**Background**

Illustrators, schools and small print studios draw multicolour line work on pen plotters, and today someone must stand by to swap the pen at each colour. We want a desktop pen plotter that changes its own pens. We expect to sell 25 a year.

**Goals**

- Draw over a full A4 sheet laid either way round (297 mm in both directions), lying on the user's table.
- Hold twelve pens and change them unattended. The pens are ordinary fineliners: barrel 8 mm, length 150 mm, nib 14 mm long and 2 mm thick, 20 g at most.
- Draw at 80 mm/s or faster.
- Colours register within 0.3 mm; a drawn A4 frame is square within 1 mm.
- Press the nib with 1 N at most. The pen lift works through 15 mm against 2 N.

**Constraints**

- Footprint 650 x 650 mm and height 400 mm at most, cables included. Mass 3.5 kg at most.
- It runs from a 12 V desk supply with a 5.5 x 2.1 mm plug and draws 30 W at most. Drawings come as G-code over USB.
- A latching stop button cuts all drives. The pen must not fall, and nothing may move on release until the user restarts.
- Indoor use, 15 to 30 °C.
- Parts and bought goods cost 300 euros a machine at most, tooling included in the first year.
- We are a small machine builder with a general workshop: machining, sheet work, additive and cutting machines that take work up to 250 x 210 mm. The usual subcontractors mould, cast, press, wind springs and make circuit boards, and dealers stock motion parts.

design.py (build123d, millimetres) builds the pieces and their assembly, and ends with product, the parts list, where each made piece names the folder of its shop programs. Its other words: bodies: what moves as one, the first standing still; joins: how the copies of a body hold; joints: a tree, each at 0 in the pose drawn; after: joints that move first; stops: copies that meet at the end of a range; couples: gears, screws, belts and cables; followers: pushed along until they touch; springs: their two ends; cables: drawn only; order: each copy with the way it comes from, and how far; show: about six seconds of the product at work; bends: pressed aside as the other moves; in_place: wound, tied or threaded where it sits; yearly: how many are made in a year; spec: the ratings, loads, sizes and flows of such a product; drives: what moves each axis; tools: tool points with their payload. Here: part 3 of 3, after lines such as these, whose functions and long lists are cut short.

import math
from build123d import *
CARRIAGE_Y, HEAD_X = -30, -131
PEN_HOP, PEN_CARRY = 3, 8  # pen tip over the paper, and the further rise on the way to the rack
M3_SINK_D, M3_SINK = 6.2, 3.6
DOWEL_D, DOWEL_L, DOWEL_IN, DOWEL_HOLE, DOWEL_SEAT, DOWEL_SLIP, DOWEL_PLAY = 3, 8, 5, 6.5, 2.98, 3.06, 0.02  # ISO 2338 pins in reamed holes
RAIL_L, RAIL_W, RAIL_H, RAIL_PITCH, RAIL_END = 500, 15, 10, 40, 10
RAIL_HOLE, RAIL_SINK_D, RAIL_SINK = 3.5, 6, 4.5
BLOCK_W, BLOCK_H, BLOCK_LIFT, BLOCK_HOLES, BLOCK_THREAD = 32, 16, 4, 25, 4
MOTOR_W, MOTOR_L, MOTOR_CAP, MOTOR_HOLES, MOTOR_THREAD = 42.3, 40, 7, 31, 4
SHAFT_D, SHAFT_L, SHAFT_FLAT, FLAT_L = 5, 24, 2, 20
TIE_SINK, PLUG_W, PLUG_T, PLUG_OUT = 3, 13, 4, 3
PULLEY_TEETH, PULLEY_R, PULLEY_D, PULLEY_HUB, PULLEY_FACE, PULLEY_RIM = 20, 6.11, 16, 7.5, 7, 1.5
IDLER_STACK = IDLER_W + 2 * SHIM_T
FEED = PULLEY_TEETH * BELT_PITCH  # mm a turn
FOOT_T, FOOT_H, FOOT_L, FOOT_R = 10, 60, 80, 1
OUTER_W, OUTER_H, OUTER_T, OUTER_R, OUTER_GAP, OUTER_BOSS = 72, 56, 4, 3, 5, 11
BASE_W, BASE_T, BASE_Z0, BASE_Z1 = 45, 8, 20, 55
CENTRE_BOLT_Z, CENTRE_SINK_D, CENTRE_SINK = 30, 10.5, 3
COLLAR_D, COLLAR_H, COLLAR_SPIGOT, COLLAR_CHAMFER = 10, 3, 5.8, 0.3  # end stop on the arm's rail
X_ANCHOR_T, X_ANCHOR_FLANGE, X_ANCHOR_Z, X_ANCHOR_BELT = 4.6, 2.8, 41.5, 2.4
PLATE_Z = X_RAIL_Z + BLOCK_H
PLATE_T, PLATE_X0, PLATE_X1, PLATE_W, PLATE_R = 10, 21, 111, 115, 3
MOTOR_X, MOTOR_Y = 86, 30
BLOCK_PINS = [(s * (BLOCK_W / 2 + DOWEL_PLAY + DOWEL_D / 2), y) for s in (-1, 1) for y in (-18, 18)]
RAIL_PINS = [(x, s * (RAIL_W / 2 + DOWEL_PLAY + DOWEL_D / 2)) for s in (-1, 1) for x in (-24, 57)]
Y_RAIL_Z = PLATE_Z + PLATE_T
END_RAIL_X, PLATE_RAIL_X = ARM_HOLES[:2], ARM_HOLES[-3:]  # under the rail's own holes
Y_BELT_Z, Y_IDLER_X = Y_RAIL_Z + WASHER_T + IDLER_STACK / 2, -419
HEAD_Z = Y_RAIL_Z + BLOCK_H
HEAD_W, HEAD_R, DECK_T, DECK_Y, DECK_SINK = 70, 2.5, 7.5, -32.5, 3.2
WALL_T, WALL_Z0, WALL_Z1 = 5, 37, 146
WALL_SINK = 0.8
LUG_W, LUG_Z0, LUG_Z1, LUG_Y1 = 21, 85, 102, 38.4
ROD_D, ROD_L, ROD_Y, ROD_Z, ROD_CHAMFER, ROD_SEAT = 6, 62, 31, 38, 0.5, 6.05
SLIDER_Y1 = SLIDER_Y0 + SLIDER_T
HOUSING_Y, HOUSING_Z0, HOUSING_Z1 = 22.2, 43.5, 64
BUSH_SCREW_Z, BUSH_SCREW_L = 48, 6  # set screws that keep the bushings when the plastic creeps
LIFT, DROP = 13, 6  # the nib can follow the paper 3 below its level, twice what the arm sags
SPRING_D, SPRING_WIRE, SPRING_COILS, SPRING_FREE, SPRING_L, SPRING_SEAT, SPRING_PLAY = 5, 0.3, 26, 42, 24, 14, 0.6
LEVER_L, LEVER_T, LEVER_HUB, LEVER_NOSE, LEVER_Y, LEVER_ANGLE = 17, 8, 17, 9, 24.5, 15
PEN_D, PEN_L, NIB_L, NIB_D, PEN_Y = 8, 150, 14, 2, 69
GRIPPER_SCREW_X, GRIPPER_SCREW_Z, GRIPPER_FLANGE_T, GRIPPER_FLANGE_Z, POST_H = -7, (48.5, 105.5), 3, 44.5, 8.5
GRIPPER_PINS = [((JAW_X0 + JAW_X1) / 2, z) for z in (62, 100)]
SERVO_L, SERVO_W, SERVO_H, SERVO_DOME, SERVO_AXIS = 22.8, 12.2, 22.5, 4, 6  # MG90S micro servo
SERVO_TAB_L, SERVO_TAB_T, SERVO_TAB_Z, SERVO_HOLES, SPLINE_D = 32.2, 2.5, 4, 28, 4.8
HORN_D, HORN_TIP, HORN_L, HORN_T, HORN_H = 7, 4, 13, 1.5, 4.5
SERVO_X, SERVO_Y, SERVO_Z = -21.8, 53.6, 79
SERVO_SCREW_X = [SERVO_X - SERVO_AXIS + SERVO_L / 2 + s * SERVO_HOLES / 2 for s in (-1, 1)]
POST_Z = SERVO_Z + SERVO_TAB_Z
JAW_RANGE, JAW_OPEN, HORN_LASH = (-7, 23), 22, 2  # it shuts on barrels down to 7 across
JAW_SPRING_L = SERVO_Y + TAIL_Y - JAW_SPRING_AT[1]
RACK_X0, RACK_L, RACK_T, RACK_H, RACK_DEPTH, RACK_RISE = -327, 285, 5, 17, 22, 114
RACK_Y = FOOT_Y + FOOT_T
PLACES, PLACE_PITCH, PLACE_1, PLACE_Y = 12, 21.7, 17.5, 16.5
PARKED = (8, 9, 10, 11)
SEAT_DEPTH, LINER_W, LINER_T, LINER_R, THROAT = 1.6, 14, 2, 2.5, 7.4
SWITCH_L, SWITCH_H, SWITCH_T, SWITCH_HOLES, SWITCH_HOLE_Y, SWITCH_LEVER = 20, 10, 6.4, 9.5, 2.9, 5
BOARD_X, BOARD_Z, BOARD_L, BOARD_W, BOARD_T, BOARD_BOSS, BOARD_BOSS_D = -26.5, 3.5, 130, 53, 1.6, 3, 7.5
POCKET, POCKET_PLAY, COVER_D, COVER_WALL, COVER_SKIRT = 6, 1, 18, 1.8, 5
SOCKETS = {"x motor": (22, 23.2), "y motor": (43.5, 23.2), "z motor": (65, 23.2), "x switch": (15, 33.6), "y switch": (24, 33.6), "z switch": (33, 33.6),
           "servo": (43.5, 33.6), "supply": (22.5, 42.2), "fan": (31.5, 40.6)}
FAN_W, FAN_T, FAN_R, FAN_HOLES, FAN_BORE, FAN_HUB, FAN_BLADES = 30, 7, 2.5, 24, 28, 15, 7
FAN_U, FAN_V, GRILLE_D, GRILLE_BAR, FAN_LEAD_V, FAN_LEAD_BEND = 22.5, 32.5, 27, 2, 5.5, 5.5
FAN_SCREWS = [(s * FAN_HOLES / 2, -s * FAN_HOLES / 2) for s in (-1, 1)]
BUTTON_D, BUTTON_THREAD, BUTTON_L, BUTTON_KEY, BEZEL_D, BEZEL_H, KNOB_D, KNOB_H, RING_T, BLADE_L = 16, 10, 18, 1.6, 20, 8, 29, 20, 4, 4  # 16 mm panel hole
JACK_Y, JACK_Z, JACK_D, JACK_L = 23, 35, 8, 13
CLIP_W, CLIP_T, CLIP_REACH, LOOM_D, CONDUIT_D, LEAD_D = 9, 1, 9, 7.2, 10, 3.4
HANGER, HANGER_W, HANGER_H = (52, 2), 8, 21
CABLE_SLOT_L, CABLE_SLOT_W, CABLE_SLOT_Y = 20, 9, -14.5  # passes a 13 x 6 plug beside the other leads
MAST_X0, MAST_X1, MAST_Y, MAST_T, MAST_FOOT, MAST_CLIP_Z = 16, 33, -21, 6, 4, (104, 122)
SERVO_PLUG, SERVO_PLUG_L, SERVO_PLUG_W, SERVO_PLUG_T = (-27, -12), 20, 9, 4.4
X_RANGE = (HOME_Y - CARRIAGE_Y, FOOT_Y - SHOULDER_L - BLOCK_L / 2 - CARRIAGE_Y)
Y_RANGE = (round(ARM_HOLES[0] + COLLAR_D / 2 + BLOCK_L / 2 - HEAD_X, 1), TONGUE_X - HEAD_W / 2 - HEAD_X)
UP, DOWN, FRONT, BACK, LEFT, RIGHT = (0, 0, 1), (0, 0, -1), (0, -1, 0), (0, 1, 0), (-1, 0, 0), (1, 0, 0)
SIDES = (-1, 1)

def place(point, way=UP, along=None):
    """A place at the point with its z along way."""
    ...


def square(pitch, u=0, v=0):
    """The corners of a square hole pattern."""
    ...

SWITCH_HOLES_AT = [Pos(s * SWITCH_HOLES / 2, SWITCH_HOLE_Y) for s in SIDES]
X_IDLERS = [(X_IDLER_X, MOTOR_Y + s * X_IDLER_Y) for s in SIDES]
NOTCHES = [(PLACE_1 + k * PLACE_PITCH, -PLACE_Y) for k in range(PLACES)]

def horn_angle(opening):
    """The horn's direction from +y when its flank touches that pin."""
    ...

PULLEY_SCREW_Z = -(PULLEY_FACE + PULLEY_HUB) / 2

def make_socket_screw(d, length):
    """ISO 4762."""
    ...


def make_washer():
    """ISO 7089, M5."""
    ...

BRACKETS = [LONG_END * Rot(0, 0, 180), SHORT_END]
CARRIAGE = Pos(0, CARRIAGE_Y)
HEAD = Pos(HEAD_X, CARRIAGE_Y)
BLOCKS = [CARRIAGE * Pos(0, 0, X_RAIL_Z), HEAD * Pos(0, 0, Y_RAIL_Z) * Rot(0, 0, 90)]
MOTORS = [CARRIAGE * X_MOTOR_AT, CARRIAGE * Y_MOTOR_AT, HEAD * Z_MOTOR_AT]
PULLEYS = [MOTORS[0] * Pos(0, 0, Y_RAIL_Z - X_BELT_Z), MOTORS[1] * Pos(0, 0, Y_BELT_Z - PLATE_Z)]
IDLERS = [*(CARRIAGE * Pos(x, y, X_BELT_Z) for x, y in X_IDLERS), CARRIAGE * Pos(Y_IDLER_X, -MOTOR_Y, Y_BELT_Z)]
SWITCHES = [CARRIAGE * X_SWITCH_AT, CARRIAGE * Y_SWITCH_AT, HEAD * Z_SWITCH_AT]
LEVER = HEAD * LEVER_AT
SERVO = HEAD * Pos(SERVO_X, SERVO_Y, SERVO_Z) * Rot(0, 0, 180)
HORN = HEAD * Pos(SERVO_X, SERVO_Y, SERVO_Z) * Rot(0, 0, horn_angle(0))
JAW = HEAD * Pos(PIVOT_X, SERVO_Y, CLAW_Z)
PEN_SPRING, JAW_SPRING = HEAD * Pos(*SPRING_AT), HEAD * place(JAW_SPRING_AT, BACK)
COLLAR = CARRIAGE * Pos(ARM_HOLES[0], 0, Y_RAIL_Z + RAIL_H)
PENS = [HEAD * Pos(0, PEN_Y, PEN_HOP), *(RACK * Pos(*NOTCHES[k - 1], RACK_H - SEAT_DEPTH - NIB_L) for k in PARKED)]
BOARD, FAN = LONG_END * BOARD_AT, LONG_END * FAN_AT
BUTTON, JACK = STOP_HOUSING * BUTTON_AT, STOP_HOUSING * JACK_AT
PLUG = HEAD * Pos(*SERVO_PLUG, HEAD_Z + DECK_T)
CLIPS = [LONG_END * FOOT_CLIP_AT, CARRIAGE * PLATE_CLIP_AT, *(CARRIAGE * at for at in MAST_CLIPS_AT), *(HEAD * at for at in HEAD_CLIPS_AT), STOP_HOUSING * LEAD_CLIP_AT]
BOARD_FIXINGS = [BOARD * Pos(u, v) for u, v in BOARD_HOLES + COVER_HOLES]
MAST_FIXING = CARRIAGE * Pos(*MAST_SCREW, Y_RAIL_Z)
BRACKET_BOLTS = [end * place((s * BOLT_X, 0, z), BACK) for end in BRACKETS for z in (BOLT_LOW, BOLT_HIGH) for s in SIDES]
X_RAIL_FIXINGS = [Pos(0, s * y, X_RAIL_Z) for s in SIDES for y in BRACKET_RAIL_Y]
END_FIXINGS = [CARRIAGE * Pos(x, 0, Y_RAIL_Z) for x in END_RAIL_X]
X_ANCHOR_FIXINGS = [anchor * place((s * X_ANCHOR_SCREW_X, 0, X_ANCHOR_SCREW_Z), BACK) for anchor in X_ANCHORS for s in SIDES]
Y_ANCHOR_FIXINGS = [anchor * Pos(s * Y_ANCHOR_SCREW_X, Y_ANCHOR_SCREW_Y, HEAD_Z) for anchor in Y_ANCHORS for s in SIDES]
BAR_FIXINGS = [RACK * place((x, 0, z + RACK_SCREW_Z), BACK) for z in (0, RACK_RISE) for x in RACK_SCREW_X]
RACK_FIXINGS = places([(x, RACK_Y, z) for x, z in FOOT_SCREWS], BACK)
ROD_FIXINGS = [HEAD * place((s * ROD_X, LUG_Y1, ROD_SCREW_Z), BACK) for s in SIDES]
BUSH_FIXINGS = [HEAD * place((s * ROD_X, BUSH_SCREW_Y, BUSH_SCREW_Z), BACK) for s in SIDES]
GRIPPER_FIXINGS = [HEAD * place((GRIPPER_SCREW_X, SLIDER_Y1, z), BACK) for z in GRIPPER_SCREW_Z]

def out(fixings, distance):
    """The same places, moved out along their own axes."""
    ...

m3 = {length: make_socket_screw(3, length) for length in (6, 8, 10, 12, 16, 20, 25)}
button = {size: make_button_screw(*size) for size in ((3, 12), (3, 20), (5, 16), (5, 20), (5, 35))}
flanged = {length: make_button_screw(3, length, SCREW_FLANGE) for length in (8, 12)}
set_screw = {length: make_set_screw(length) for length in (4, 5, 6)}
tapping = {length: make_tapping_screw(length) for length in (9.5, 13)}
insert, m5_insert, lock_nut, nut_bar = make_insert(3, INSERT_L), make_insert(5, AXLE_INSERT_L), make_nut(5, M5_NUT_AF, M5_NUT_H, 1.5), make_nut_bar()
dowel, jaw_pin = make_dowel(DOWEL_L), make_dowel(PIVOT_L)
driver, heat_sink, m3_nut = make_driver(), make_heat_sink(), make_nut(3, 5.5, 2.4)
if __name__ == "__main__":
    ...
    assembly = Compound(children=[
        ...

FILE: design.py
        *[CARRIAGE * place((x, 0, PLATE_Z), DOWN) * insert for x in PLATE_RAIL_X],  # Arm insert
        MAST_FIXING * insert,  # Mast insert-1
        *[at * insert for at in X_ANCHOR_FIXINGS + Y_ANCHOR_FIXINGS],  # Anchor insert
        *[at * insert for at in BAR_FIXINGS + RACK_FIXINGS],  # Rack insert
        *[at * insert for at in ROD_FIXINGS + GRIPPER_FIXINGS + [LEVER * place((0, LEVER_HUB / 2 - 0.5, LEVER_T / 2), BACK)]],  # Head insert
        *[at * insert for at in BUSH_FIXINGS],  # Bushing insert
        *[at * insert for at in BOARD_FIXINGS],  # Board insert
        *[at * insert for at in CLIPS],  # Clip insert
        CARRIAGE * Pos(Y_IDLER_X, -MOTOR_Y, Y_RAIL_Z) * m5_insert,  # Axle insert-1
        *[end * place((0, FOOT_T, CENTRE_BOLT_Z), BACK) * m5_insert for end in BRACKETS],  # Centre insert
        *[CARRIAGE * place((x, y, PLATE_Z + DOWEL_IN), DOWN) * dowel for x, y in BLOCK_PINS],  # Block pin
        *[CARRIAGE * Pos(x, y, Y_RAIL_Z - DOWEL_IN) * dowel for x, y in RAIL_PINS],  # Rail pin
        *[HEAD * place((x, SLIDER_Y1 - DOWEL_IN, z), BACK) * dowel for x, z in GRIPPER_PINS],  # Gripper pin
        *[at * m3[20] for at in out(BRACKET_BOLTS[:2], FOOT_T + OUTER_GAP + OUTER_T - M3_SINK)],  # Outer plate screw
        *[at * m3[20] for at in out(BRACKET_BOLTS[4:6], FOOT_T + OUTER_GAP + OUTER_T - M3_SINK)],  # Housing screw
        *[at * m3[12] for at in out(BRACKET_BOLTS[2:4] + BRACKET_BOLTS[6:], FOOT_T - M3_SINK)],  # Bracket screw
        *[end * place((0, CENTRE_SINK - BASE_T, CENTRE_BOLT_Z), FRONT) * button[5, 16] for end in BRACKETS],  # Centre bolt
        *[at * m3[12] for at in out(X_RAIL_FIXINGS + END_FIXINGS[1:], RAIL_H - RAIL_SINK)],  # Rail screw
        COLLAR * Pos(0, 0, COLLAR_H) * button[3, 20],  # Collar screw-1
        *[CARRIAGE * Pos(x, 0, Y_RAIL_Z + RAIL_H - RAIL_SINK) * m3[16] for x in PLATE_RAIL_X],  # Arm screw
        MAST_FIXING * Pos(0, 0, MAST_FOOT) * m3[8],  # Mast screw-1
        *[CARRIAGE * Pos(x, y, Y_RAIL_Z - M3_SINK) * m3[10] for x, y in square(BLOCK_HOLES)],  # X block screw
        *[HEAD * Pos(x, y, HEAD_Z + DECK_T - DECK_SINK) * m3[8] for x, y in square(BLOCK_HOLES)],  # Y block screw
        *[at * Pos(u, v, PLATE_T - M3_SINK) * m3[10] for at in MOTORS[:2] for u, v in square(MOTOR_HOLES)],  # Motor screw
        *[MOTORS[2] * Pos(u, v, WALL_T - WALL_SINK) * m3[8] for u, v in square(MOTOR_HOLES)],  # Lift motor screw

        *[at * seat * set_screw[5] for at in PULLEYS for seat in (place((0, SHAFT_FLAT + 5, PULLEY_SCREW_Z), BACK), place((SHAFT_D / 2 + 5, 0, PULLEY_SCREW_Z), RIGHT))],  # Pulley screw
        *[at * place((0, 0, -IDLER_STACK / 2), DOWN) * button[5, 35] for at in IDLERS[:2]],  # X idler axle
        *[CARRIAGE * Pos(x, y, Y_RAIL_Z) * lock_nut for x, y in X_IDLERS],  # Axle nut
        IDLERS[2] * Pos(0, 0, IDLER_STACK / 2) * button[5, 20],  # Y idler axle-1
        CARRIAGE * Pos(Y_IDLER_X, -MOTOR_Y, Y_RAIL_Z) * make_washer(),  # Axle washer-1
        *[at * flanged[8] for at in out(X_ANCHOR_FIXINGS, X_ANCHOR_FLANGE)],  # X anchor screw
        *[at * flanged[12] for at in out(Y_ANCHOR_FIXINGS, DECK_T)],  # Y anchor screw
        *[at * m3[10] for at in out(BAR_FIXINGS + RACK_FIXINGS, RACK_T)],  # Rack screw
        *[at * m3[8] for at in out(GRIPPER_FIXINGS, GRIPPER_FLANGE_T)],  # Gripper screw
        *[at * m3[6] for at in out(BOARD_FIXINGS[:2], BOARD_T)],  # Board screw
        *[at * m3[25] for at in out(BOARD_FIXINGS[2:], COVER_D + POCKET - BOARD_BOSS)],  # Cover screw
        *[FAN * place((u, v, -COVER_WALL), DOWN) * button[3, 12] for u, v in FAN_SCREWS],  # Fan screw
        *[FAN * Pos(u, v, FAN_T) * m3_nut for u, v in FAN_SCREWS],  # Fan nut
        *[at * m3[6] for at in out(CLIPS, 2 * CLIP_T)],  # Clip screw
        *[at * set_screw[4] for at in out(ROD_FIXINGS, ROD_Y + ROD_D / 2 + 4 - LUG_Y1)],  # Rod screw
        *[at * set_screw[BUSH_SCREW_L] for at in BUSH_FIXINGS],  # Bushing screw
        LEVER * place((0, SHAFT_FLAT + 6, LEVER_T / 2), BACK) * set_screw[6],  # Lever screw-1
        *[at * hole * Pos(0, 0, SWITCH_T) * tapping[13] for at in SWITCHES for hole in SWITCH_HOLES_AT],  # Switch screw
        *[HEAD * Pos(x, SERVO_Y, POST_Z + SERVO_TAB_T) * tapping[9.5] for x in SERVO_SCREW_X],  # Servo screw
        HORN * place((0, 0, -SERVO_DOME - HORN_H), DOWN) * make_socket_screw(2, 6),  # Horn screw-1
    ])


# ---------------------------------------------------------------- product

def copies(piece, first, last=None):
    return [f"{piece}-{k}" for k in range(first, (last or first) + 1)]


def put(names, way=None, travel=30):
    return {"put": names, "from": list(way), "travel": travel} if way else {"put": names}


def group(name, *steps):
    return {"group": name, "steps": list(steps)}


def point(at):
    return [round(v, 3) for v in at.position]


def motor_case(k):
    return [f"Motor {part}-{k}" for part in ("front", "stator", "winding", "rear", "socket")] + copies("Motor bearing", 2 * k - 1, 2 * k) + copies("Motor tie screw", 4 * k - 3, 4 * k)


def ball_block(k):
    return [f"Block-{k}"] + copies("Block cap", 2 * k - 1, 2 * k) + copies("Block seal", 2 * k - 1, 2 * k) + copies("Block screw", 4 * k - 3, 4 * k)


def switch_unit(k):
    return [f"Switch-{k}", f"Switch lever-{k}"]


def pen_unit(k):
    return [f"Pen-{k}", f"Pen nib-{k}"]


def tapped(d, pitch, start, end):
    return {"male": False, "d": d, "pitch": pitch, "from": list(start), "to": list(end)}


def threaded(d, pitch, length):
    return {"male": True, "d": d, "pitch": pitch, "from": [0, 0, 0], "to": [0, 0, -length]}


def made(name, material, finish, **more):
    return {name: {"folder": name.lower().replace(" ", "_"), "material": material, "finish": finish, **more}}


def bought(name, size, finish=None, **more):
    return {name: {"bought": size, **({"finish": finish} if finish else {}), **more}}


BLUE, GREY, BLACK = "#1668be plastic", "#dcdcdc plastic", "black plastic"
GUIDE = "MGN15H linear guide, rail 500 mm"
STEPPER = "NEMA 17 stepper motor 17HS4401, 1.8 deg, 0.4 Nm, 1.7 A"
MICRO_SERVO = "MG90S micro servo 5 V, 0.18 Nm, with horn"
MICROSWITCH = "lever microswitch 20 x 10 x 6.4, 5 A"
STOP_BUTTON = "emergency stop button 16 mm, 1 NC, 5 A, latching, twist release"
BLUE_PRINTS = ["Long foot", "Short foot", "Outer plate", "Home bracket", "Rack end bracket", "End bracket", "Slider", "Fixed jaw", "Moving jaw", "X belt anchor", "Y belt anchor",
               "Stop housing", "Cable mast"]
WARM_PRINTS = ["Central plate", "Head carrier", "Lift lever", "Board cover"]  # they touch a motor or cover the drivers
GREY_PRINTS = ["Lower bar", "Upper bar", "Far upright", "Near upright"]
FASTENERS = {
    "INSERT M3x4": ["Bracket insert", "Rail insert", "Arm insert", "Mast insert", "Anchor insert", "Rack insert", "Head insert", "Bushing insert", "Board insert", "Clip insert"],
    "INSERT M5x7": ["Axle insert", "Centre insert"],
    "ISO4762 M2x6": ["Horn screw"], "ISO4762 M3x6": ["Board screw", "Clip screw"], "ISO4762 M3x8": ["Y block screw", "Lift motor screw", "Gripper screw", "Mast screw"],
    "ISO4762 M3x10": ["X block screw", "Motor screw", "Rack screw"],
    "ISO4762 M3x12": ["Rail screw", "Bracket screw"], "ISO4762 M3x16": ["Arm screw"], "ISO4762 M3x20": ["Outer plate screw", "Housing screw"], "ISO4762 M3x25": ["Cover screw"],
    "ISO7380 M3x12": ["Fan screw"], "ISO7380 M3x20": ["Collar screw"], "ISO7380 M5x16": ["Centre bolt"], "ISO7380 M5x20": ["Y idler axle"], "ISO7380 M5x35": ["X idler axle"],
    "ISO4026 M3x4": ["Rod screw"], "ISO4026 M3x5": ["Pulley screw"], "ISO4026 M3x6": ["Lever screw", "Bushing screw"],
    "TAPPING 2.2x9.5": ["Servo screw"], "TAPPING 2.2x13": ["Switch screw"],
    "ISO2338 3x8": ["Block pin", "Rail pin", "Gripper pin"], "ISO2338 3x16": ["Jaw pin"],
    "ISO4032 M3": ["Fan nut"], "ISO7040 M5": ["Axle nut"], "ISO7089 M5": ["Axle washer"], "JACK 5.5x2.1": ["Supply jack"], "ISO4035 M8x1": ["Jack nut"],
}
PIECES = [
    *(made(name, "PLA", BLUE) for name in BLUE_PRINTS),
    *(made(name, "PETG", BLUE) for name in WARM_PRINTS),
    *(made(name, "PLA", GREY) for name in GREY_PRINTS),
    made("Stop collar", "aluminium 6061-T6", "aluminium"),
    made("Idler spacer", "aluminium 6061-T6", "aluminium"),
    made("Lift rod", "hardened shaft steel", "steel"),
    made("Nut bar", "mild steel S235", "zinc steel"),
    made("Pen spring", "spring steel", "steel"),
    made("Jaw spring", "spring steel", "steel"),
    made("Jaw pad", "foam", "black rubber"),
    made("Rack liner", "foam", GREY),
    made("Controller board", "FR4", "#17603a plastic"),
    bought("Driver", "A4988 stepper driver module, 8 to 35 V, 2 A", "#17603a plastic", material="FR4", grams=1.5),
    bought("Heat sink", "self-adhesive heat sink 9 x 9 x 5", "aluminium", material="aluminium 6063-T6", grams=0.6),
    bought("Fan", "axial fan 30 x 30 x 7, 12 V 1 W, 1.4 l/s, 25 Pa, with lead and PH plug", BLACK, material="PBT-GF30", grams=6),
    bought("Loom clip", "nylon P-clip for 7 mm", BLACK, material="PA6", grams=0.6),
    bought("Head clip", "nylon P-clip for 10 mm", BLACK, material="PA6", grams=0.7),
    bought("Lead clip", "nylon P-clip for 3 mm", BLACK, material="PA6", grams=0.4),
    bought("Servo plug", "keyed 3-way servo connector with latch, mated pair", BLACK, material="PA6", grams=1),
    bought("Stop button", STOP_BUTTON, "yellow plastic", material="PA6", grams=10, threads=[threaded(BUTTON_D, 1, BUTTON_THREAD)]),
    bought("Stop knob", STOP_BUTTON, "#c0281e plastic", material="PA6", grams=4),
    bought("Button ring", "lock ring for a 16 mm panel button", BLACK, material="PA6", grams=0.5, threads=[tapped(BUTTON_D, 1, (0, 0, 0), (0, 0, RING_T))]),
    bought("X anchor screw", "flanged button head screw M3 x 8", "blackened steel", material="bolt steel 23MnB4", grams=0.7, threads=[threaded(3, 0.5, 8)]),
    bought("Y anchor screw", "flanged button head screw M3 x 12", "blackened steel", material="bolt steel 23MnB4", grams=0.9, threads=[threaded(3, 0.5, 12)]),
    bought("Idler shim", "shim washer 5 x 7 x 0.5", "stainless steel", material="stainless steel 304", grams=0.1),
    bought("Rail", GUIDE, "stainless steel", material="stainless steel 420", grams=530),
    bought("Block", GUIDE, "stainless steel", material="stainless steel 420", grams=86, threads=[tapped(3, 0.5, (x, y, BLOCK_H), (x, y, BLOCK_H - BLOCK_THREAD)) for x, y in square(BLOCK_HOLES)]),
    bought("Block cap", GUIDE, "#1f5a43 plastic", material="acetal (POM)", grams=2),
    bought("Block seal", GUIDE, "#8e1c1c plastic", material="acetal (POM)", grams=1),
    bought("Block screw", GUIDE, "stainless steel", material="stainless steel 304", grams=0.2),
    bought("Motor front", STEPPER, "aluminium", material="aluminium A380", grams=24, threads=[tapped(3, 0.5, (u, v, 0), (u, v, -MOTOR_THREAD)) for u, v in square(MOTOR_HOLES)]),
    bought("Motor stator", STEPPER, "#2a2a2a paint", material="electrical steel M400-50A", grams=118),
    bought("Motor winding", STEPPER, "copper", material="copper", grams=34),
    bought("Motor rear", STEPPER, "aluminium", material="aluminium A380", grams=22),
    bought("Motor rotor", STEPPER, "steel", material="steel C45", grams=64),
    bought("Motor bearing", STEPPER, "steel", material="bearing steel 100Cr6", grams=4.5),
    bought("Motor tie screw", STEPPER, "blackened steel", material="mild steel S235", grams=2),
    bought("Motor socket", STEPPER, "white plastic", material="PA6", grams=1),
    bought("Pulley", "GT2 pulley, 20 teeth, bore 5", "#303030 paint", material="aluminium 6061-T6", grams=6, threads=[
        tapped(3, 0.5, (0, PULLEY_D / 2, PULLEY_SCREW_Z), (0, SHAFT_D / 2, PULLEY_SCREW_Z)), tapped(3, 0.5, (PULLEY_D / 2, 0, PULLEY_SCREW_Z), (SHAFT_D / 2, 0, PULLEY_SCREW_Z))]),
    bought("Smooth idler", "GT2 smooth idler on ball bearings, bore 5", "aluminium", material="aluminium 6061-T6", grams=3),
    bought("Smooth idler core", "GT2 smooth idler on ball bearings, bore 5", "steel", material="bearing steel 100Cr6", grams=2),
    bought("Toothed idler", "GT2 idler, 20 teeth, on ball bearings, bore 5", "#303030 paint", material="aluminium 6061-T6", grams=3),
    bought("Toothed idler core", "GT2 idler, 20 teeth, on ball bearings, bore 5", "steel", material="bearing steel 100Cr6", grams=2),
    bought("X belt", "GT2 timing belt 6 x 720", "black rubber", material="rubber CR", grams=5),
    bought("X belt bight", "GT2 timing belt 6 x 720", "black rubber", material="rubber CR", grams=1),
    bought("Y belt", "GT2 timing belt 6 x 1050", "black rubber", material="rubber CR", grams=8),
    bought("Lever pin", "half-length grooved pin 4 x 14 to ISO 8745", "steel", material="steel C45", grams=1.4),
    bought("Bushing", "LM6 linear ball bushing, open", "steel", material="bearing steel 100Cr6", grams=8),
    bought("Servo", MICRO_SERVO, BLACK, material="ABS", grams=12),
    bought("Servo output", MICRO_SERVO, "white plastic", material="acetal (POM)", grams=1.5, threads=[tapped(2, 0.4, (0, 0, -SERVO_DOME - HORN_H), (0, 0, 7 - SERVO_DOME - HORN_H))]),
    bought("Switch", MICROSWITCH, "#a8a8a8 plastic", material="PBT-GF30", grams=1.8),
    bought("Switch lever", MICROSWITCH, "stainless steel", material="stainless spring steel 301", grams=0.2, flexible=True),
    bought("Pen", "fineliner pen 8 x 150", "#12963c plastic", material="PP", grams=6, prop=True),
    bought("Pen nib", "fineliner pen 8 x 150", BLACK, material="PP", grams=0.2, prop=True),
    *(bought(name, size) for size, names in FASTENERS.items() for name in names),
]
INSERTS = {
    "Home bracket-1": copies("Bracket insert", 1, 4),
    "Rack end bracket-1": copies("Bracket insert", 5, 8),
    "End bracket-1": copies("Rail insert", 1, 2) + ["Axle insert-1"],
    "Long foot-1": copies("Anchor insert", 1, 2) + copies("Board insert", 1, 4) + ["Clip insert-1", "Centre insert-1"],
    "Central plate-1": copies("Arm insert", 1, 3) + ["Clip insert-2", "Mast insert-1"],
    "Cable mast-1": copies("Clip insert", 3, 4),
    "Stop housing-1": ["Clip insert-7"],
    "Short foot-1": copies("Anchor insert", 3, 4) + copies("Rack insert", 5, 7) + ["Centre insert-2"],
    "Y belt anchor-1": copies("Anchor insert", 5, 6),
    "Y belt anchor-2": copies("Anchor insert", 7, 8),
    "Lower bar-1": copies("Rack insert", 1, 2),
    "Upper bar-1": copies("Rack insert", 3, 4),
    "Head carrier-1": copies("Head insert", 1, 2) + copies("Clip insert", 5, 6),
    "Slider-1": copies("Head insert", 3, 4) + copies("Bushing insert", 1, 2),
    "Lift lever-1": ["Head insert-5"],
}
PINS = {
    "Central plate-1": copies("Block pin", 1, 4) + copies("Rail pin", 1, 4),
    "Slider-1": copies("Gripper pin", 1, 2),
    "Fixed jaw-1": ["Jaw pin-1"],
    "Moving jaw-1": ["Jaw pin-2"],
    "Lift lever-1": ["Lever pin-1"],
}
LEVER_UP = (-math.sin(math.radians(LEVER_ANGLE)), 0, math.cos(math.radians(LEVER_ANGLE)))


def loom(route, seat):
    """The way of one cable along a bundle's route of (link, point, direction); seat is its place in the bundle's section."""
    across, way = Vector(RIGHT), []
    for link, spot, direction in route:
        ahead = Vector(direction).normalized()
        across = across - ahead * across.dot(ahead)
        across = (across if across.length > 0.2 else Vector(UP)).normalized()
        way.append([link, [round(v, 2) for v in Vector(spot) + across * seat[0] + ahead.cross(across) * seat[1]], list(direction)])
    return way


def eye(k, d, along=0):
    return point(CLIPS[k] * Pos(CLIP_REACH, along, d / 2 + CLIP_T))


def eyes(link, k, d, way):
    """The two ends of a clip's eye, in the order in which a cable passes them."""
    ends = sorted((eye(k, d, s * CLIP_W / 2) for s in SIDES), key=lambda end: Vector(end).dot(Vector(way)))
    return [(link, end, way) for end in ends]


def wire(d, through, finish="black rubber"):
    return {"d": d, "finish": finish, "through": [list(step) for step in through]}


def plugged(socket, seat, route):
    """From its plug on the board, over the parts and out of the cover along the route."""
    spot = (BOARD * Pos(*SOCKETS[socket], BOARD_T)).position
    ahead = Vector(route[0][1][0] - spot.X, 0, route[0][1][2] - spot.Z).normalized()
    bend = [(spot, BACK), (spot + Vector(0, PLUG_BEND, 0), BACK), (spot + Vector(0, 2 * PLUG_BEND, 0) + ahead * PLUG_BEND, ahead)]
    return [["frame", [round(v, 2) for v in at], [round(v, 2) for v in way]] for at, way in bend] + loom(route, seat)


def cable(d, socket, seat, *onward):
    """From the board, along the loop that rolls on the table, to the carriage and on from there."""
    return wire(d, plugged(socket, seat, X_LOOP) + list(onward))


def motor_plug(k):
    return point(MOTORS[k] * Pos(MOTOR_W / 2 + PLUG_OUT, 0, MOTOR_CAP / 2 - MOTOR_L))


def switch_terminal(k):
    return point(SWITCHES[k] * Pos(0, -3, SWITCH_T / 2))


def button_terminal(side):
    return point(BUTTON * Pos(0, side * BUTTON_D / 4, -BUTTON_L - BLADE_L))


def jack_terminal(side):
    return point(JACK * Pos(0, 2 * side, -JACK_L))


# Each loop is long enough for its axis from stop to stop
MOTOR_CABLE, SERVO_CABLE, SWITCH_CABLE, SUPPLY_CORE, STRIP_T, PLUG_BEND = 2.4, 2.4, 1.6, 1.6, 0.3, 7.2
GATE = [("frame", (-34, -238.5, 17.5), (1, -0.1, -0.5)), ("frame", (-23, -241, 14), (1, -0.25, -0.1)), *eyes("frame", 0, LOOM_D, RIGHT)]
X_LOOP = GATE + [("frame", (42, -244, 8), (1, 0.1, -0.1)), ("frame", (79, -207, 3.8), BACK),
                 ("carriage", (79, 100, 3.8), BACK), ("carriage", (62, 124, 21), (-1, 0, 1)), ("carriage", (45, 100, 38), FRONT), ("carriage", eye(1, LOOM_D), FRONT)]
SUPPLY_RUN = [("frame", (40, -240, 3), (1, 0.4, -0.2)), ("frame", (62, -215, 1.7), BACK), ("frame", (62, 250, 1.7), BACK), ("frame", (40, 272, 1.7), LEFT),
              ("frame", (11, 272, 4), (-1, 0, 0.3)), *eyes("frame", 6, LEAD_D, UP)]
RISER = [("carriage", (HANGER[0] - CLIP_REACH, CARRIAGE_Y + CABLE_SLOT_Y, z), UP) for z in (PLATE_Z - 6, Y_RAIL_Z + 4)]
# The head's leads lie in a slit corrugated conduit, with a spring steel strip of 0.3 x 5 that holds its arch upright over the arm.
# Two clips hold each end. Its 515 of free length span 125 to 446, bend to R45 at the least and rise to 360 over the table
CONDUIT = [*eyes("carriage", 2, CONDUIT_D, UP), *eyes("carriage", 3, CONDUIT_D, UP), ("carriage", (39, -44.5, 245), UP), ("carriage", (11, -41, 313), (-1, 0.13, 1)),
           ("head", (-123, -23.5, 313), (-1, 0.13, -1)), ("head", (-151, -19.8, 245), DOWN), *eyes("head", 4, CONDUIT_D, DOWN), *eyes("head", 5, CONDUIT_D, DOWN)]
Y_LOOP = RISER + CONDUIT
FAN_LEAD = [("frame", point(at), way) for at, way in (
    (FAN * Pos(FAN_W / 2, FAN_LEAD_V, FAN_LEAD_BEND), LEFT), (FAN * Pos(FAN_W / 2 + FAN_LEAD_BEND, FAN_LEAD_V, 0), FRONT),
    (BOARD * Pos(*SOCKETS["fan"], BOARD_T + PLUG_BEND), FRONT), (BOARD * Pos(*SOCKETS["fan"], BOARD_T), FRONT))]
SEATS = [(r * math.cos(math.radians(a)), r * math.sin(math.radians(a))) for r, angles in ((MOTOR_CABLE, (0, 60, 120)), (2.8, range(168, 313, 36))) for a in angles]


def lever_turn(rise):
    return round(LEVER_ANGLE + math.degrees(math.asin(rise / LEVER_L - math.sin(math.radians(LEVER_ANGLE)))), 1)


def horn_turn(opening):
    return round(horn_angle(opening) - horn_angle(0), 1)


# The nib lands at PEN_TOUCH with 15 mm/s, which the grip holds without slip. The lever goes on to PEN_DOWN, clear of the ledge, and the slider floats on the nib.
PEN_DOWN, PEN_TOUCH = math.floor(lever_turn(-DROP)), lever_turn(0.05 - PEN_HOP)
PEN_SEATED, PEN_UP = lever_turn(RACK_H - SEAT_DEPTH - NIB_L - PEN_HOP + 0.05), lever_turn(PEN_CARRY)
# The pad meets an 8 mm pen at 0. The horn goes on to GRIP_SHUT, clear of the jaw's pin whatever the pen.
GRIP_SHUT, GRIP_OPEN = math.floor(horn_turn(JAW_RANGE[0]) - HORN_LASH), horn_turn(JAW_OPEN)
AT_RACK, FREE_PLACE = RACK_Y - PLACE_Y - PEN_Y - CARRIAGE_Y, RACK_X0 + NOTCHES[PARKED[0] - 2][0] - HEAD_X

product = {
    "name": "Cantilever pen plotter with automatic pen change",
    "yearly": 25,
    "pieces": {name: entry for piece in PIECES for name, entry in piece.items()},
    "bodies": {
        "frame": ["Long foot-1"],
        "carriage": ["Central plate-1", *ball_block(1), *motor_case(1), *motor_case(2), "Rail-2", "End bracket-1", *INSERTS["End bracket-1"], "X belt bight-1", "Y belt-1",
                     *copies("Smooth idler core", 1, 2), "Toothed idler core-1", *copies("Idler spacer", 1, 2), *copies("X idler axle", 1, 2), *copies("Axle nut", 1, 2), "Y idler axle-1", "Axle washer-1",
                     *copies("Idler shim", 1, 6), "Stop collar-1", "Collar screw-1", "Rail screw-5", *copies("Arm screw", 1, 3), *copies("X block screw", 1, 4), *copies("Motor screw", 1, 8),
                     *INSERTS["Central plate-1"], *PINS["Central plate-1"], *switch_unit(1), *switch_unit(2), *copies("Switch screw", 1, 4),
                     "Cable mast-1", "Mast screw-1", *INSERTS["Cable mast-1"], "Loom clip-2", *copies("Head clip", 1, 2), *copies("Clip screw", 2, 4)],
        "head": ["Head carrier-1", *ball_block(2), *motor_case(3), *copies("Y block screw", 1, 4), *copies("Lift motor screw", 1, 4), *copies("Lift rod", 1, 2), *copies("Rod screw", 1, 2), *INSERTS["Head carrier-1"],
                 *copies("Y belt anchor", 1, 2), *copies("Anchor insert", 5, 8), *copies("Y anchor screw", 1, 4), *switch_unit(3), *copies("Switch screw", 5, 6),
                 *copies("Head clip", 3, 4), *copies("Clip screw", 5, 6), "Servo plug-1", "Pen spring-1"],
        "slider": ["Slider-1", *copies("Bushing", 1, 2), *copies("Bushing screw", 1, 2), "Fixed jaw-1", *INSERTS["Slider-1"], *copies("Gripper screw", 1, 2), *PINS["Slider-1"],
                   "Jaw pin-1", "Jaw spring-1", "Servo-1", *copies("Servo screw", 1, 2), *pen_unit(1)],
        "horn": ["Servo output-1", "Horn screw-1"],
        "jaw": ["Moving jaw-1", "Jaw pad-1", "Jaw pin-2"],
        "lever": ["Motor rotor-3", "Lift lever-1", "Lever pin-1", "Head insert-5", "Lever screw-1"],
        "x pulley": ["Motor rotor-1", "Pulley-1", *copies("Pulley screw", 1, 2)],
        "y pulley": ["Motor rotor-2", "Pulley-2", *copies("Pulley screw", 3, 4)],
        "x idler 1": ["Smooth idler-1"],
        "x idler 2": ["Smooth idler-2"],
        "y idler": ["Toothed idler-1"],
    },
    "joins": [
        *([insert, piece, "press"] for piece, inserts in INSERTS.items() for insert in inserts),  # knurled, and melted in with a hot tip
        *([bushing, "Slider-1", "press"] for bushing in copies("Bushing", 1, 2)),
        *([pin, piece, "press"] for piece, pins in PINS.items() for pin in pins),
        *([driver, "Controller board-1", "solder"] for driver in copies("Driver", 1, 3)),
        *([sink, driver, "glue"] for sink, driver in zip(copies("Heat sink", 1, 3), copies("Driver", 1, 3))),
        ["Servo plug-1", "Head carrier-1", "glue"],
        ["Jaw pad-1", "Moving jaw-1", "glue"],
        ["Rack liner-1", "Upper bar-1", "glue"],
        *([pen, "Lower bar-1", "rests"] for pen in copies("Pen", 2, 5)),
    ],
    # With a pen, X runs its last 12 mm only into a free place of the rack; the 2 mm beyond the seat are for teaching the places.
    "joints": [
        {"name": "x", "type": "slide", "on": "frame", "moves": "carriage", "at": point(BLOCKS[0]), "axis": BACK, "range": X_RANGE, "after": {"y": FREE_PLACE}},
        {"name": "y", "type": "slide", "on": "carriage", "moves": "head", "at": point(BLOCKS[1]), "axis": RIGHT, "range": Y_RANGE},
        {"name": "z", "type": "slide", "on": "head", "moves": "slider", "at": point(HEAD * Pos(0, ROD_Y, HOUSING_Z1)), "axis": UP, "range": [-DROP, LIFT]},
        {"name": "lift", "type": "hinge", "on": "head", "moves": "lever", "at": point(LEVER), "axis": BACK, "range": [PEN_DOWN, lever_turn(LIFT)]},
        {"name": "grip", "type": "hinge", "on": "slider", "moves": "horn", "at": point(SERVO), "axis": UP, "range": [GRIP_SHUT, horn_turn(JAW_RANGE[1])]},
        {"name": "jaw", "type": "hinge", "on": "slider", "moves": "jaw", "at": point(JAW), "axis": UP, "range": JAW_RANGE},
        {"name": "x motor", "type": "hinge", "on": "carriage", "moves": "x pulley", "at": point(PULLEYS[0]), "axis": UP},
        {"name": "y motor", "type": "hinge", "on": "carriage", "moves": "y pulley", "at": point(PULLEYS[1]), "axis": UP},
        *({"name": name, "type": "hinge", "on": "carriage", "moves": name, "at": point(at), "axis": UP} for name, at in zip(("x idler 1", "x idler 2", "y idler"), IDLERS)),
    ],
    "stops": [
        {"joint": "x", "at": X_RANGE[0], "between": ["Central plate-1", "Long foot-1"]},
        {"joint": "x", "at": X_RANGE[1], "between": ["Block seal-2", "Rack end bracket-1"]},
        {"joint": "y", "at": Y_RANGE[0], "between": ["Block seal-4", "Stop collar-1"]},
        {"joint": "y", "at": Y_RANGE[1], "between": ["Head carrier-1", "Central plate-1"]},
        {"joint": "z", "at": -DROP, "between": ["Slider-1", "Head carrier-1"]},
        {"joint": "z", "at": LIFT, "between": ["Slider-1", "Head carrier-1"]},
        {"joint": "jaw", "at": JAW_RANGE[0], "between": ["Moving jaw-1", "Fixed jaw-1"]},
    ],
    "couples": [
        {"follows": "x motor", "drive": "x", "ratio": -360 / FEED, "between": ["Pulley-1", "X belt-1"], "belt": "X belt bight-1"},
        {"follows": "y motor", "drive": "y", "ratio": -360 / FEED, "between": ["Pulley-2", "Y belt anchor-2"], "belt": "Y belt-1"},
        {"follows": "y idler", "drive": "y motor", "between": ["Toothed idler-1", "Pulley-2"], "belt": "Y belt-1"},
        {"follows": "x idler 1", "drive": "x", "between": ["Smooth idler-1", "X belt-1"], "friction": True},
        {"follows": "x idler 2", "drive": "x", "between": ["Smooth idler-2", "X belt-1"], "friction": True},
    ],
    "followers": [{"joint": "z", "between": ["Slider-1", "Lever pin-1"], "toward": -1}, {"joint": "jaw", "between": ["Jaw pin-2", "Servo output-1"], "toward": -1}],
    "springs": [
        {"copy": "Pen spring-1", "from": ["head", point(PEN_SPRING)], "to": ["slider", point(PEN_SPRING * Pos(0, 0, SPRING_L))]},
        {"copy": "Jaw spring-1", "from": ["slider", point(JAW_SPRING)], "to": ["jaw", point(JAW_SPRING * Pos(0, 0, JAW_SPRING_L))]},
    ],
    "bends": [["Switch lever-1", "Long foot-1"], ["Switch lever-2", "Head carrier-1"], ["Switch lever-3", "Slider-1"]],
    # Steppers: rated at the drivers' setting of 1.1 A, peak at the motor's 1.7 A. The pulleys' set screws take thread lock.
    "drives": [
        {"joint": "x", "by": ["Motor stator-1", "Motor rotor-1"], "rated": 40, "peak": 62, "speed": 100},
        {"joint": "y", "by": ["Motor stator-2", "Motor rotor-2"], "rated": 40, "peak": 62, "speed": 100},
        {"joint": "lift", "by": ["Motor stator-3", "Motor rotor-3"], "rated": 0.25, "peak": 0.4, "speed": 180},
        {"joint": "grip", "by": ["Servo-1", "Servo output-1"], "rated": 0.06, "peak": 0.18, "speed": 600},
    ],
    "tools": [{"on": "Fixed jaw-1", "at": point(PENS[0]), "payload_kg": 0.02}],
    # Motor rail: 12 V, 2.5 A at most, from a 5 A desk supply at the jack, through the stop button's contact and two cores of 0.5 mm2 to socket J1 (JST XA); fused at 3 A.
    # Logic rail: 5 V from the Nano, which is fed from the motor rail through a diode, or from USB.
    # Servo rail: 5 V 1 A from the switching regulator U1 on the motor rail.
    # Stop: the button cuts all four drives, and the jaw's spring keeps the pen. While the motor rail is dead, A0 (abort) is low and Q1 holds the Nano in reset.
    # When the button is released the drivers stay disabled, and GRBL starts in its alarm lock: nothing moves until the user homes the machine.
    # X, Y and Z steppers: A4988 drivers A2, A3, A4 at 1.1 A, sockets J2, J3, J4, four cores of 0.14 mm2 each.
    # X, Y and Z home switches: inputs D9, D10, D12, sockets J5, J6, J7 (JST XH), two cores each with push-on blade receptacles.
    # Gripper servo: pulse from D11, socket J8, three cores to the servo's plug on the head. There is no brake or encoder.
    # Fan: 0.08 A from the motor rail at socket J9 (JST PH), by its own two cores; it runs whenever the drivers have power.
    "cables": [
        cable(MOTOR_CABLE, "x motor", (0, 0), *loom(RISER, (5, 0)), ("carriage", (49, -22, 104), (0, 1, 0.6)), ("carriage", motor_plug(0), RIGHT)),
        cable(MOTOR_CABLE, "y motor", SEATS[0], ("carriage", (46, -46, 34), (0.1, -1, -0.3)), ("carriage", motor_plug(1), RIGHT)),
        cable(SWITCH_CABLE, "x switch", SEATS[3], ("carriage", (47, -47, 50), (0, -0.6, 1)), ("carriage", switch_terminal(0), FRONT)),
        cable(SWITCH_CABLE, "y switch", SEATS[4], *loom(RISER, (2.5, 2.5)), ("carriage", (45, -31, 91), BACK), ("carriage", (28, -14, 90), (-1, 0.2, -0.2)), ("carriage", switch_terminal(1), LEFT)),
        cable(MOTOR_CABLE, "z motor", SEATS[1], *loom(Y_LOOP, (1.5, -1.3)), ("head", (-151, -31, 109), FRONT), ("head", (-150, -44, 116), (0.4, -0.8, 0.6)), ("head", motor_plug(2), RIGHT)),
        cable(SWITCH_CABLE, "z switch", SEATS[5], *loom(Y_LOOP, (1.5, 1.3)), ("head", (-148, -28, 112), FRONT), ("head", (-146, -35, 122), UP), ("head", (-139, -33, 152), (0.5, 0.1, 1)),
              ("head", (-112, -10, 183), (0.3, 1, 0)), ("head", switch_terminal(2), DOWN)),
        cable(SERVO_CABLE, "servo", SEATS[2], *loom(Y_LOOP, (-1.6, 0)), ("head", point(PLUG * Pos(0, SERVO_PLUG_L / 2, SERVO_PLUG_T / 2)), FRONT)),
        wire(SERVO_CABLE, [("head", point(PLUG * Pos(0, -SERVO_PLUG_L / 2, SERVO_PLUG_T / 2)), FRONT), ("head", (-166, -60, 102), LEFT), ("head", (-174, -52, 102), BACK),
                           ("slider", (-174, 10, 100), BACK), ("slider", point(SERVO * Pos(SERVO_AXIS, 0, SERVO_H - 3)), RIGHT)]),
        wire(CONDUIT_D, CONDUIT, BLACK),
        wire(STRIP_T, CONDUIT, "steel"),
        wire(SUPPLY_CORE, [*plugged("supply", SEATS[6], GATE), *loom(SUPPLY_RUN, (0, 0.8)), ("frame", button_terminal(-1), UP)]),
        wire(SUPPLY_CORE, [*plugged("supply", SEATS[7], GATE), *loom(SUPPLY_RUN, (0, -0.8)), ("frame", (-9, 275, 35), (-1, 0.5, 0)), ("frame", (-12, 281, 34), BACK), ("frame", jack_terminal(-1), RIGHT)]),
        wire(SUPPLY_CORE, [("frame", jack_terminal(1), LEFT), ("frame", (-12, 287, 35), (-0.5, 0.5, -1)), ("frame", button_terminal(1), UP)]),
        wire(SWITCH_CABLE, FAN_LEAD),
    ],
    "order": [
        group("home bracket", put(["Home bracket-1"]), put(INSERTS["Home bracket-1"], FRONT), put(["Nut bar-1"], FRONT, 70)),
        group("rack end bracket", put(["Rack end bracket-1"]), put(INSERTS["Rack end bracket-1"], BACK), put(["Nut bar-2"], BACK, 70)),
        group("short end", put(["Short foot-1"]), put(INSERTS["Short foot-1"], BACK), put(["@rack end bracket"], FRONT), put(["Centre bolt-2"], FRONT, 70), put(copies("Bracket screw", 3, 4), BACK)),
        put(["Long foot-1"]),
        put(copies("Anchor insert", 1, 2) + ["Centre insert-1"], FRONT),
        put(copies("Board insert", 1, 4) + ["Clip insert-1"], BACK),
        group("controller", put(["Controller board-1"]), put(copies("Driver", 1, 3), BACK), put(copies("Heat sink", 1, 3), BACK)),
        put(["@controller"], BACK),
        put(["Loom clip-1"], BACK),
        put(copies("Board screw", 1, 2) + ["Clip screw-1"], BACK),
        put(["@home bracket"], BACK),
        put(["Centre bolt-1"], BACK, 70),
        put(copies("Bracket screw", 1, 2), FRONT),
        put(["Rail-1", *ball_block(1)], UP),
        put(["@short end"], DOWN),
        put(copies("Rail screw", 1, 4), UP),
        *(group(name, put([*motor_case(k), f"Motor rotor-{k}"]), put([f"Pulley-{k}"], way), put([f"Pulley screw-{2 * k - 1}"], flat), put([f"Pulley screw-{2 * k}"], LEFT))
          for name, k, way, flat in (("x motor", 1, DOWN, BACK), ("y motor", 2, UP, FRONT))),
        *(group(f"x idler {k}", put([f"X idler axle-{k}"]), put([f"Idler shim-{2 * k - 1}"], UP, 50), put([f"Smooth idler-{k}", f"Smooth idler core-{k}"], UP, 50),
                put([f"Idler shim-{2 * k}"], UP, 50), put([f"Idler spacer-{k}"], UP, 50)) for k in (1, 2)),
        group("plate", put(["Central plate-1"]), put(copies("Arm insert", 1, 3) + copies("Block pin", 1, 4) + ["Clip insert-2"], DOWN), put(copies("Rail pin", 1, 4) + ["Mast insert-1"], UP),
              put(["Loom clip-2"], DOWN), put(["Clip screw-2"], DOWN),
              put(["@x motor"], UP), put(copies("Motor screw", 1, 4), DOWN), put(["@y motor"], DOWN), put(copies("Motor screw", 5, 8), UP),
              put(["@x idler 1"], DOWN, 50), put(["Axle nut-1"], UP), put(["@x idler 2"], DOWN, 50), put(["Axle nut-2"], UP), put(switch_unit(1), DOWN), put(copies("Switch screw", 1, 2), DOWN)),
        put(["@plate"], UP, 50),
        put(copies("X block screw", 1, 4), UP),
        put(switch_unit(2), UP),
        put(copies("Switch screw", 3, 4), UP),
        group("lever", put(["Lift lever-1"]), put(["Lever pin-1"], BACK), put(["Head insert-5"], LEVER_UP)),
        group("jaw", put(["Moving jaw-1"]), put(["Jaw pin-2"], UP), put(["Jaw pad-1"], RIGHT)),
        group("servo", put(["Servo-1", "Servo output-1"]), put(["Horn screw-1"], DOWN)),
        group("gripper", put(["Fixed jaw-1"]), put(["Jaw spring-1"], BACK), put(["@jaw"], BACK, 40), put(["Jaw pin-1"], DOWN), put(["@servo"], BACK, 40), put(copies("Servo screw", 1, 2), UP, 40)),
        group("slider", put(["Slider-1"]), put(INSERTS["Slider-1"] + PINS["Slider-1"], BACK), put(copies("Bushing", 1, 2), DOWN, 40), put(copies("Bushing screw", 1, 2), BACK)),
        *(group(f"y anchor {k}", put([f"Y belt anchor-{k}"]), put(INSERTS[f"Y belt anchor-{k}"], UP)) for k in (1, 2)),
        group("carrier", put(["Head carrier-1"]), put(copies("Head insert", 1, 2), BACK), put(copies("Clip insert", 5, 6), FRONT)),
        group("end bracket", put(["End bracket-1"]), put(INSERTS["End bracket-1"], UP), put(["Axle washer-1"], UP), put(["Idler shim-5"], UP),
              put(["Toothed idler-1", "Toothed idler core-1"], UP), put(["Idler shim-6"], UP), put(["Y idler axle-1"], UP)),
        group("arm", put(["Rail-2", *ball_block(2)]), put(["@end bracket"], DOWN), put(["Stop collar-1", "Rail screw-5"], UP), put(["Collar screw-1"], UP),
              put(["@carrier"], UP, 70), put(copies("Y block screw", 1, 4), UP), put(["Servo plug-1"], UP), put(copies("Head clip", 3, 4), FRONT), put(copies("Clip screw", 5, 6), FRONT),
              put([*motor_case(3), "Motor rotor-3"], FRONT, 70), put(copies("Lift motor screw", 1, 4), BACK), put(["@lever"], BACK), put(["Lever screw-1"], LEVER_UP),
              put(switch_unit(3), BACK), put(copies("Switch screw", 5, 6), BACK),
              put(["Pen spring-1"], UP, 60), put(["@slider"], BACK), put(copies("Lift rod", 1, 2), DOWN, 70), put(copies("Rod screw", 1, 2), BACK, 50),
              put(["@gripper"], BACK), put(copies("Gripper screw", 1, 2), BACK)),
        put(["@arm"], UP, 90),
        put(copies("Arm screw", 1, 3), UP),
        group("mast", put(["Cable mast-1"]), put(INSERTS["Cable mast-1"], RIGHT), put(copies("Head clip", 1, 2), RIGHT), put(copies("Clip screw", 3, 4), RIGHT)),
        put(["@mast"], UP, 60),
        put(["Mast screw-1"], UP, 60),
        {"put": ["Y belt-1"], "in_place": "threaded"},
        put(["@y anchor 1"], DOWN, 50),
        put(["@y anchor 2"], DOWN, 50),
        put(copies("Y anchor screw", 1, 4), UP, 50),
        put(["X belt anchor-1"], FRONT),
        put(["X belt anchor-2"], BACK),

        {"put": ["X belt-1", "X belt bight-1"], "in_place": "threaded"},  # one length of belt
        put(copies("X anchor screw", 1, 2), FRONT),
        put(copies("X anchor screw", 3, 4), BACK),
        put(["Outer plate-1"], FRONT),
        put(copies("Outer plate screw", 1, 2), FRONT),
        group("stop", put(["Stop housing-1"]), put(["Clip insert-7"], BACK), put(["Stop button-1", "Stop knob-1"], UP), put(["Button ring-1"], DOWN, 40),
              put(["Lead clip-1"], BACK), put(["Clip screw-7"], BACK), put(["Jack nut-1"], DOWN), put(["Supply jack-1"], RIGHT)),
        put(["@stop"], BACK, 40),
        put(copies("Housing screw", 1, 2), BACK, 60),
        group("cover", put(["Board cover-1"]), put(["Fan-1"], BACK), put(copies("Fan screw", 1, 2), FRONT), put(copies("Fan nut", 1, 2), BACK)),
        put(["@cover"], BACK),
        put(copies("Cover screw", 1, 2), BACK, 40),
        group("lower bar", put(["Lower bar-1"]), put(INSERTS["Lower bar-1"], BACK)),
        group("upper bar", put(["Upper bar-1"]), put(INSERTS["Upper bar-1"], BACK), put(["Rack liner-1"], UP)),
        group("rack", put(["Near upright-1"]), put(["@lower bar"], FRONT), put(["@upper bar"], FRONT), put(["Far upright-1"], BACK), put(copies("Rack screw", 1, 4), BACK)),
        put(["@rack"], BACK),
        put(copies("Rack screw", 5, 7), BACK),
        *(put(pen_unit(k), UP, 160) for k in range(1, 6)),
    ],
    "show": [
        {"move": {"lift": PEN_TOUCH}, "seconds": 0.3},
        {"move": {"y": -200}, "seconds": 0.7},
        {"move": {"x": -130}, "seconds": 0.5},
        {"move": {"y": 0}, "seconds": 0.7},
        {"move": {"x": 0}, "seconds": 0.5},
        {"move": {"lift": PEN_UP}, "seconds": 0.25},
        {"move": {"x": AT_RACK - 40, "y": FREE_PLACE}, "seconds": 0.7},
        {"move": {"x": AT_RACK}, "seconds": 0.3},
        {"move": {"lift": PEN_SEATED}, "seconds": 0.25},
        {"move": {"grip": GRIP_OPEN}, "seconds": 0.3},
        {"move": {"grip": 0}, "seconds": 0.3},
        {"move": {"lift": PEN_UP}, "seconds": 0.25},
        {"move": {"x": AT_RACK - 40}, "seconds": 0.3},
        {"move": {"x": 0, "y": 0}, "seconds": 0.7},
        {"move": {"lift": 0}, "seconds": 0.2},
    ],
    "spec": {
        "grams": 2650,
        "size": [540, 565, 175],  # without the conduit's arch
        "volts": 12,
        "watts": 30,
        "mates": [["Central plate-1", "NEMA 17"], ["Head carrier-1", "NEMA 17"]],
        "work": [{"drive": "lift", "by": "motor", "out": "z", "travel": 15, "newtons": 2, "rated": 250}],
    },
}
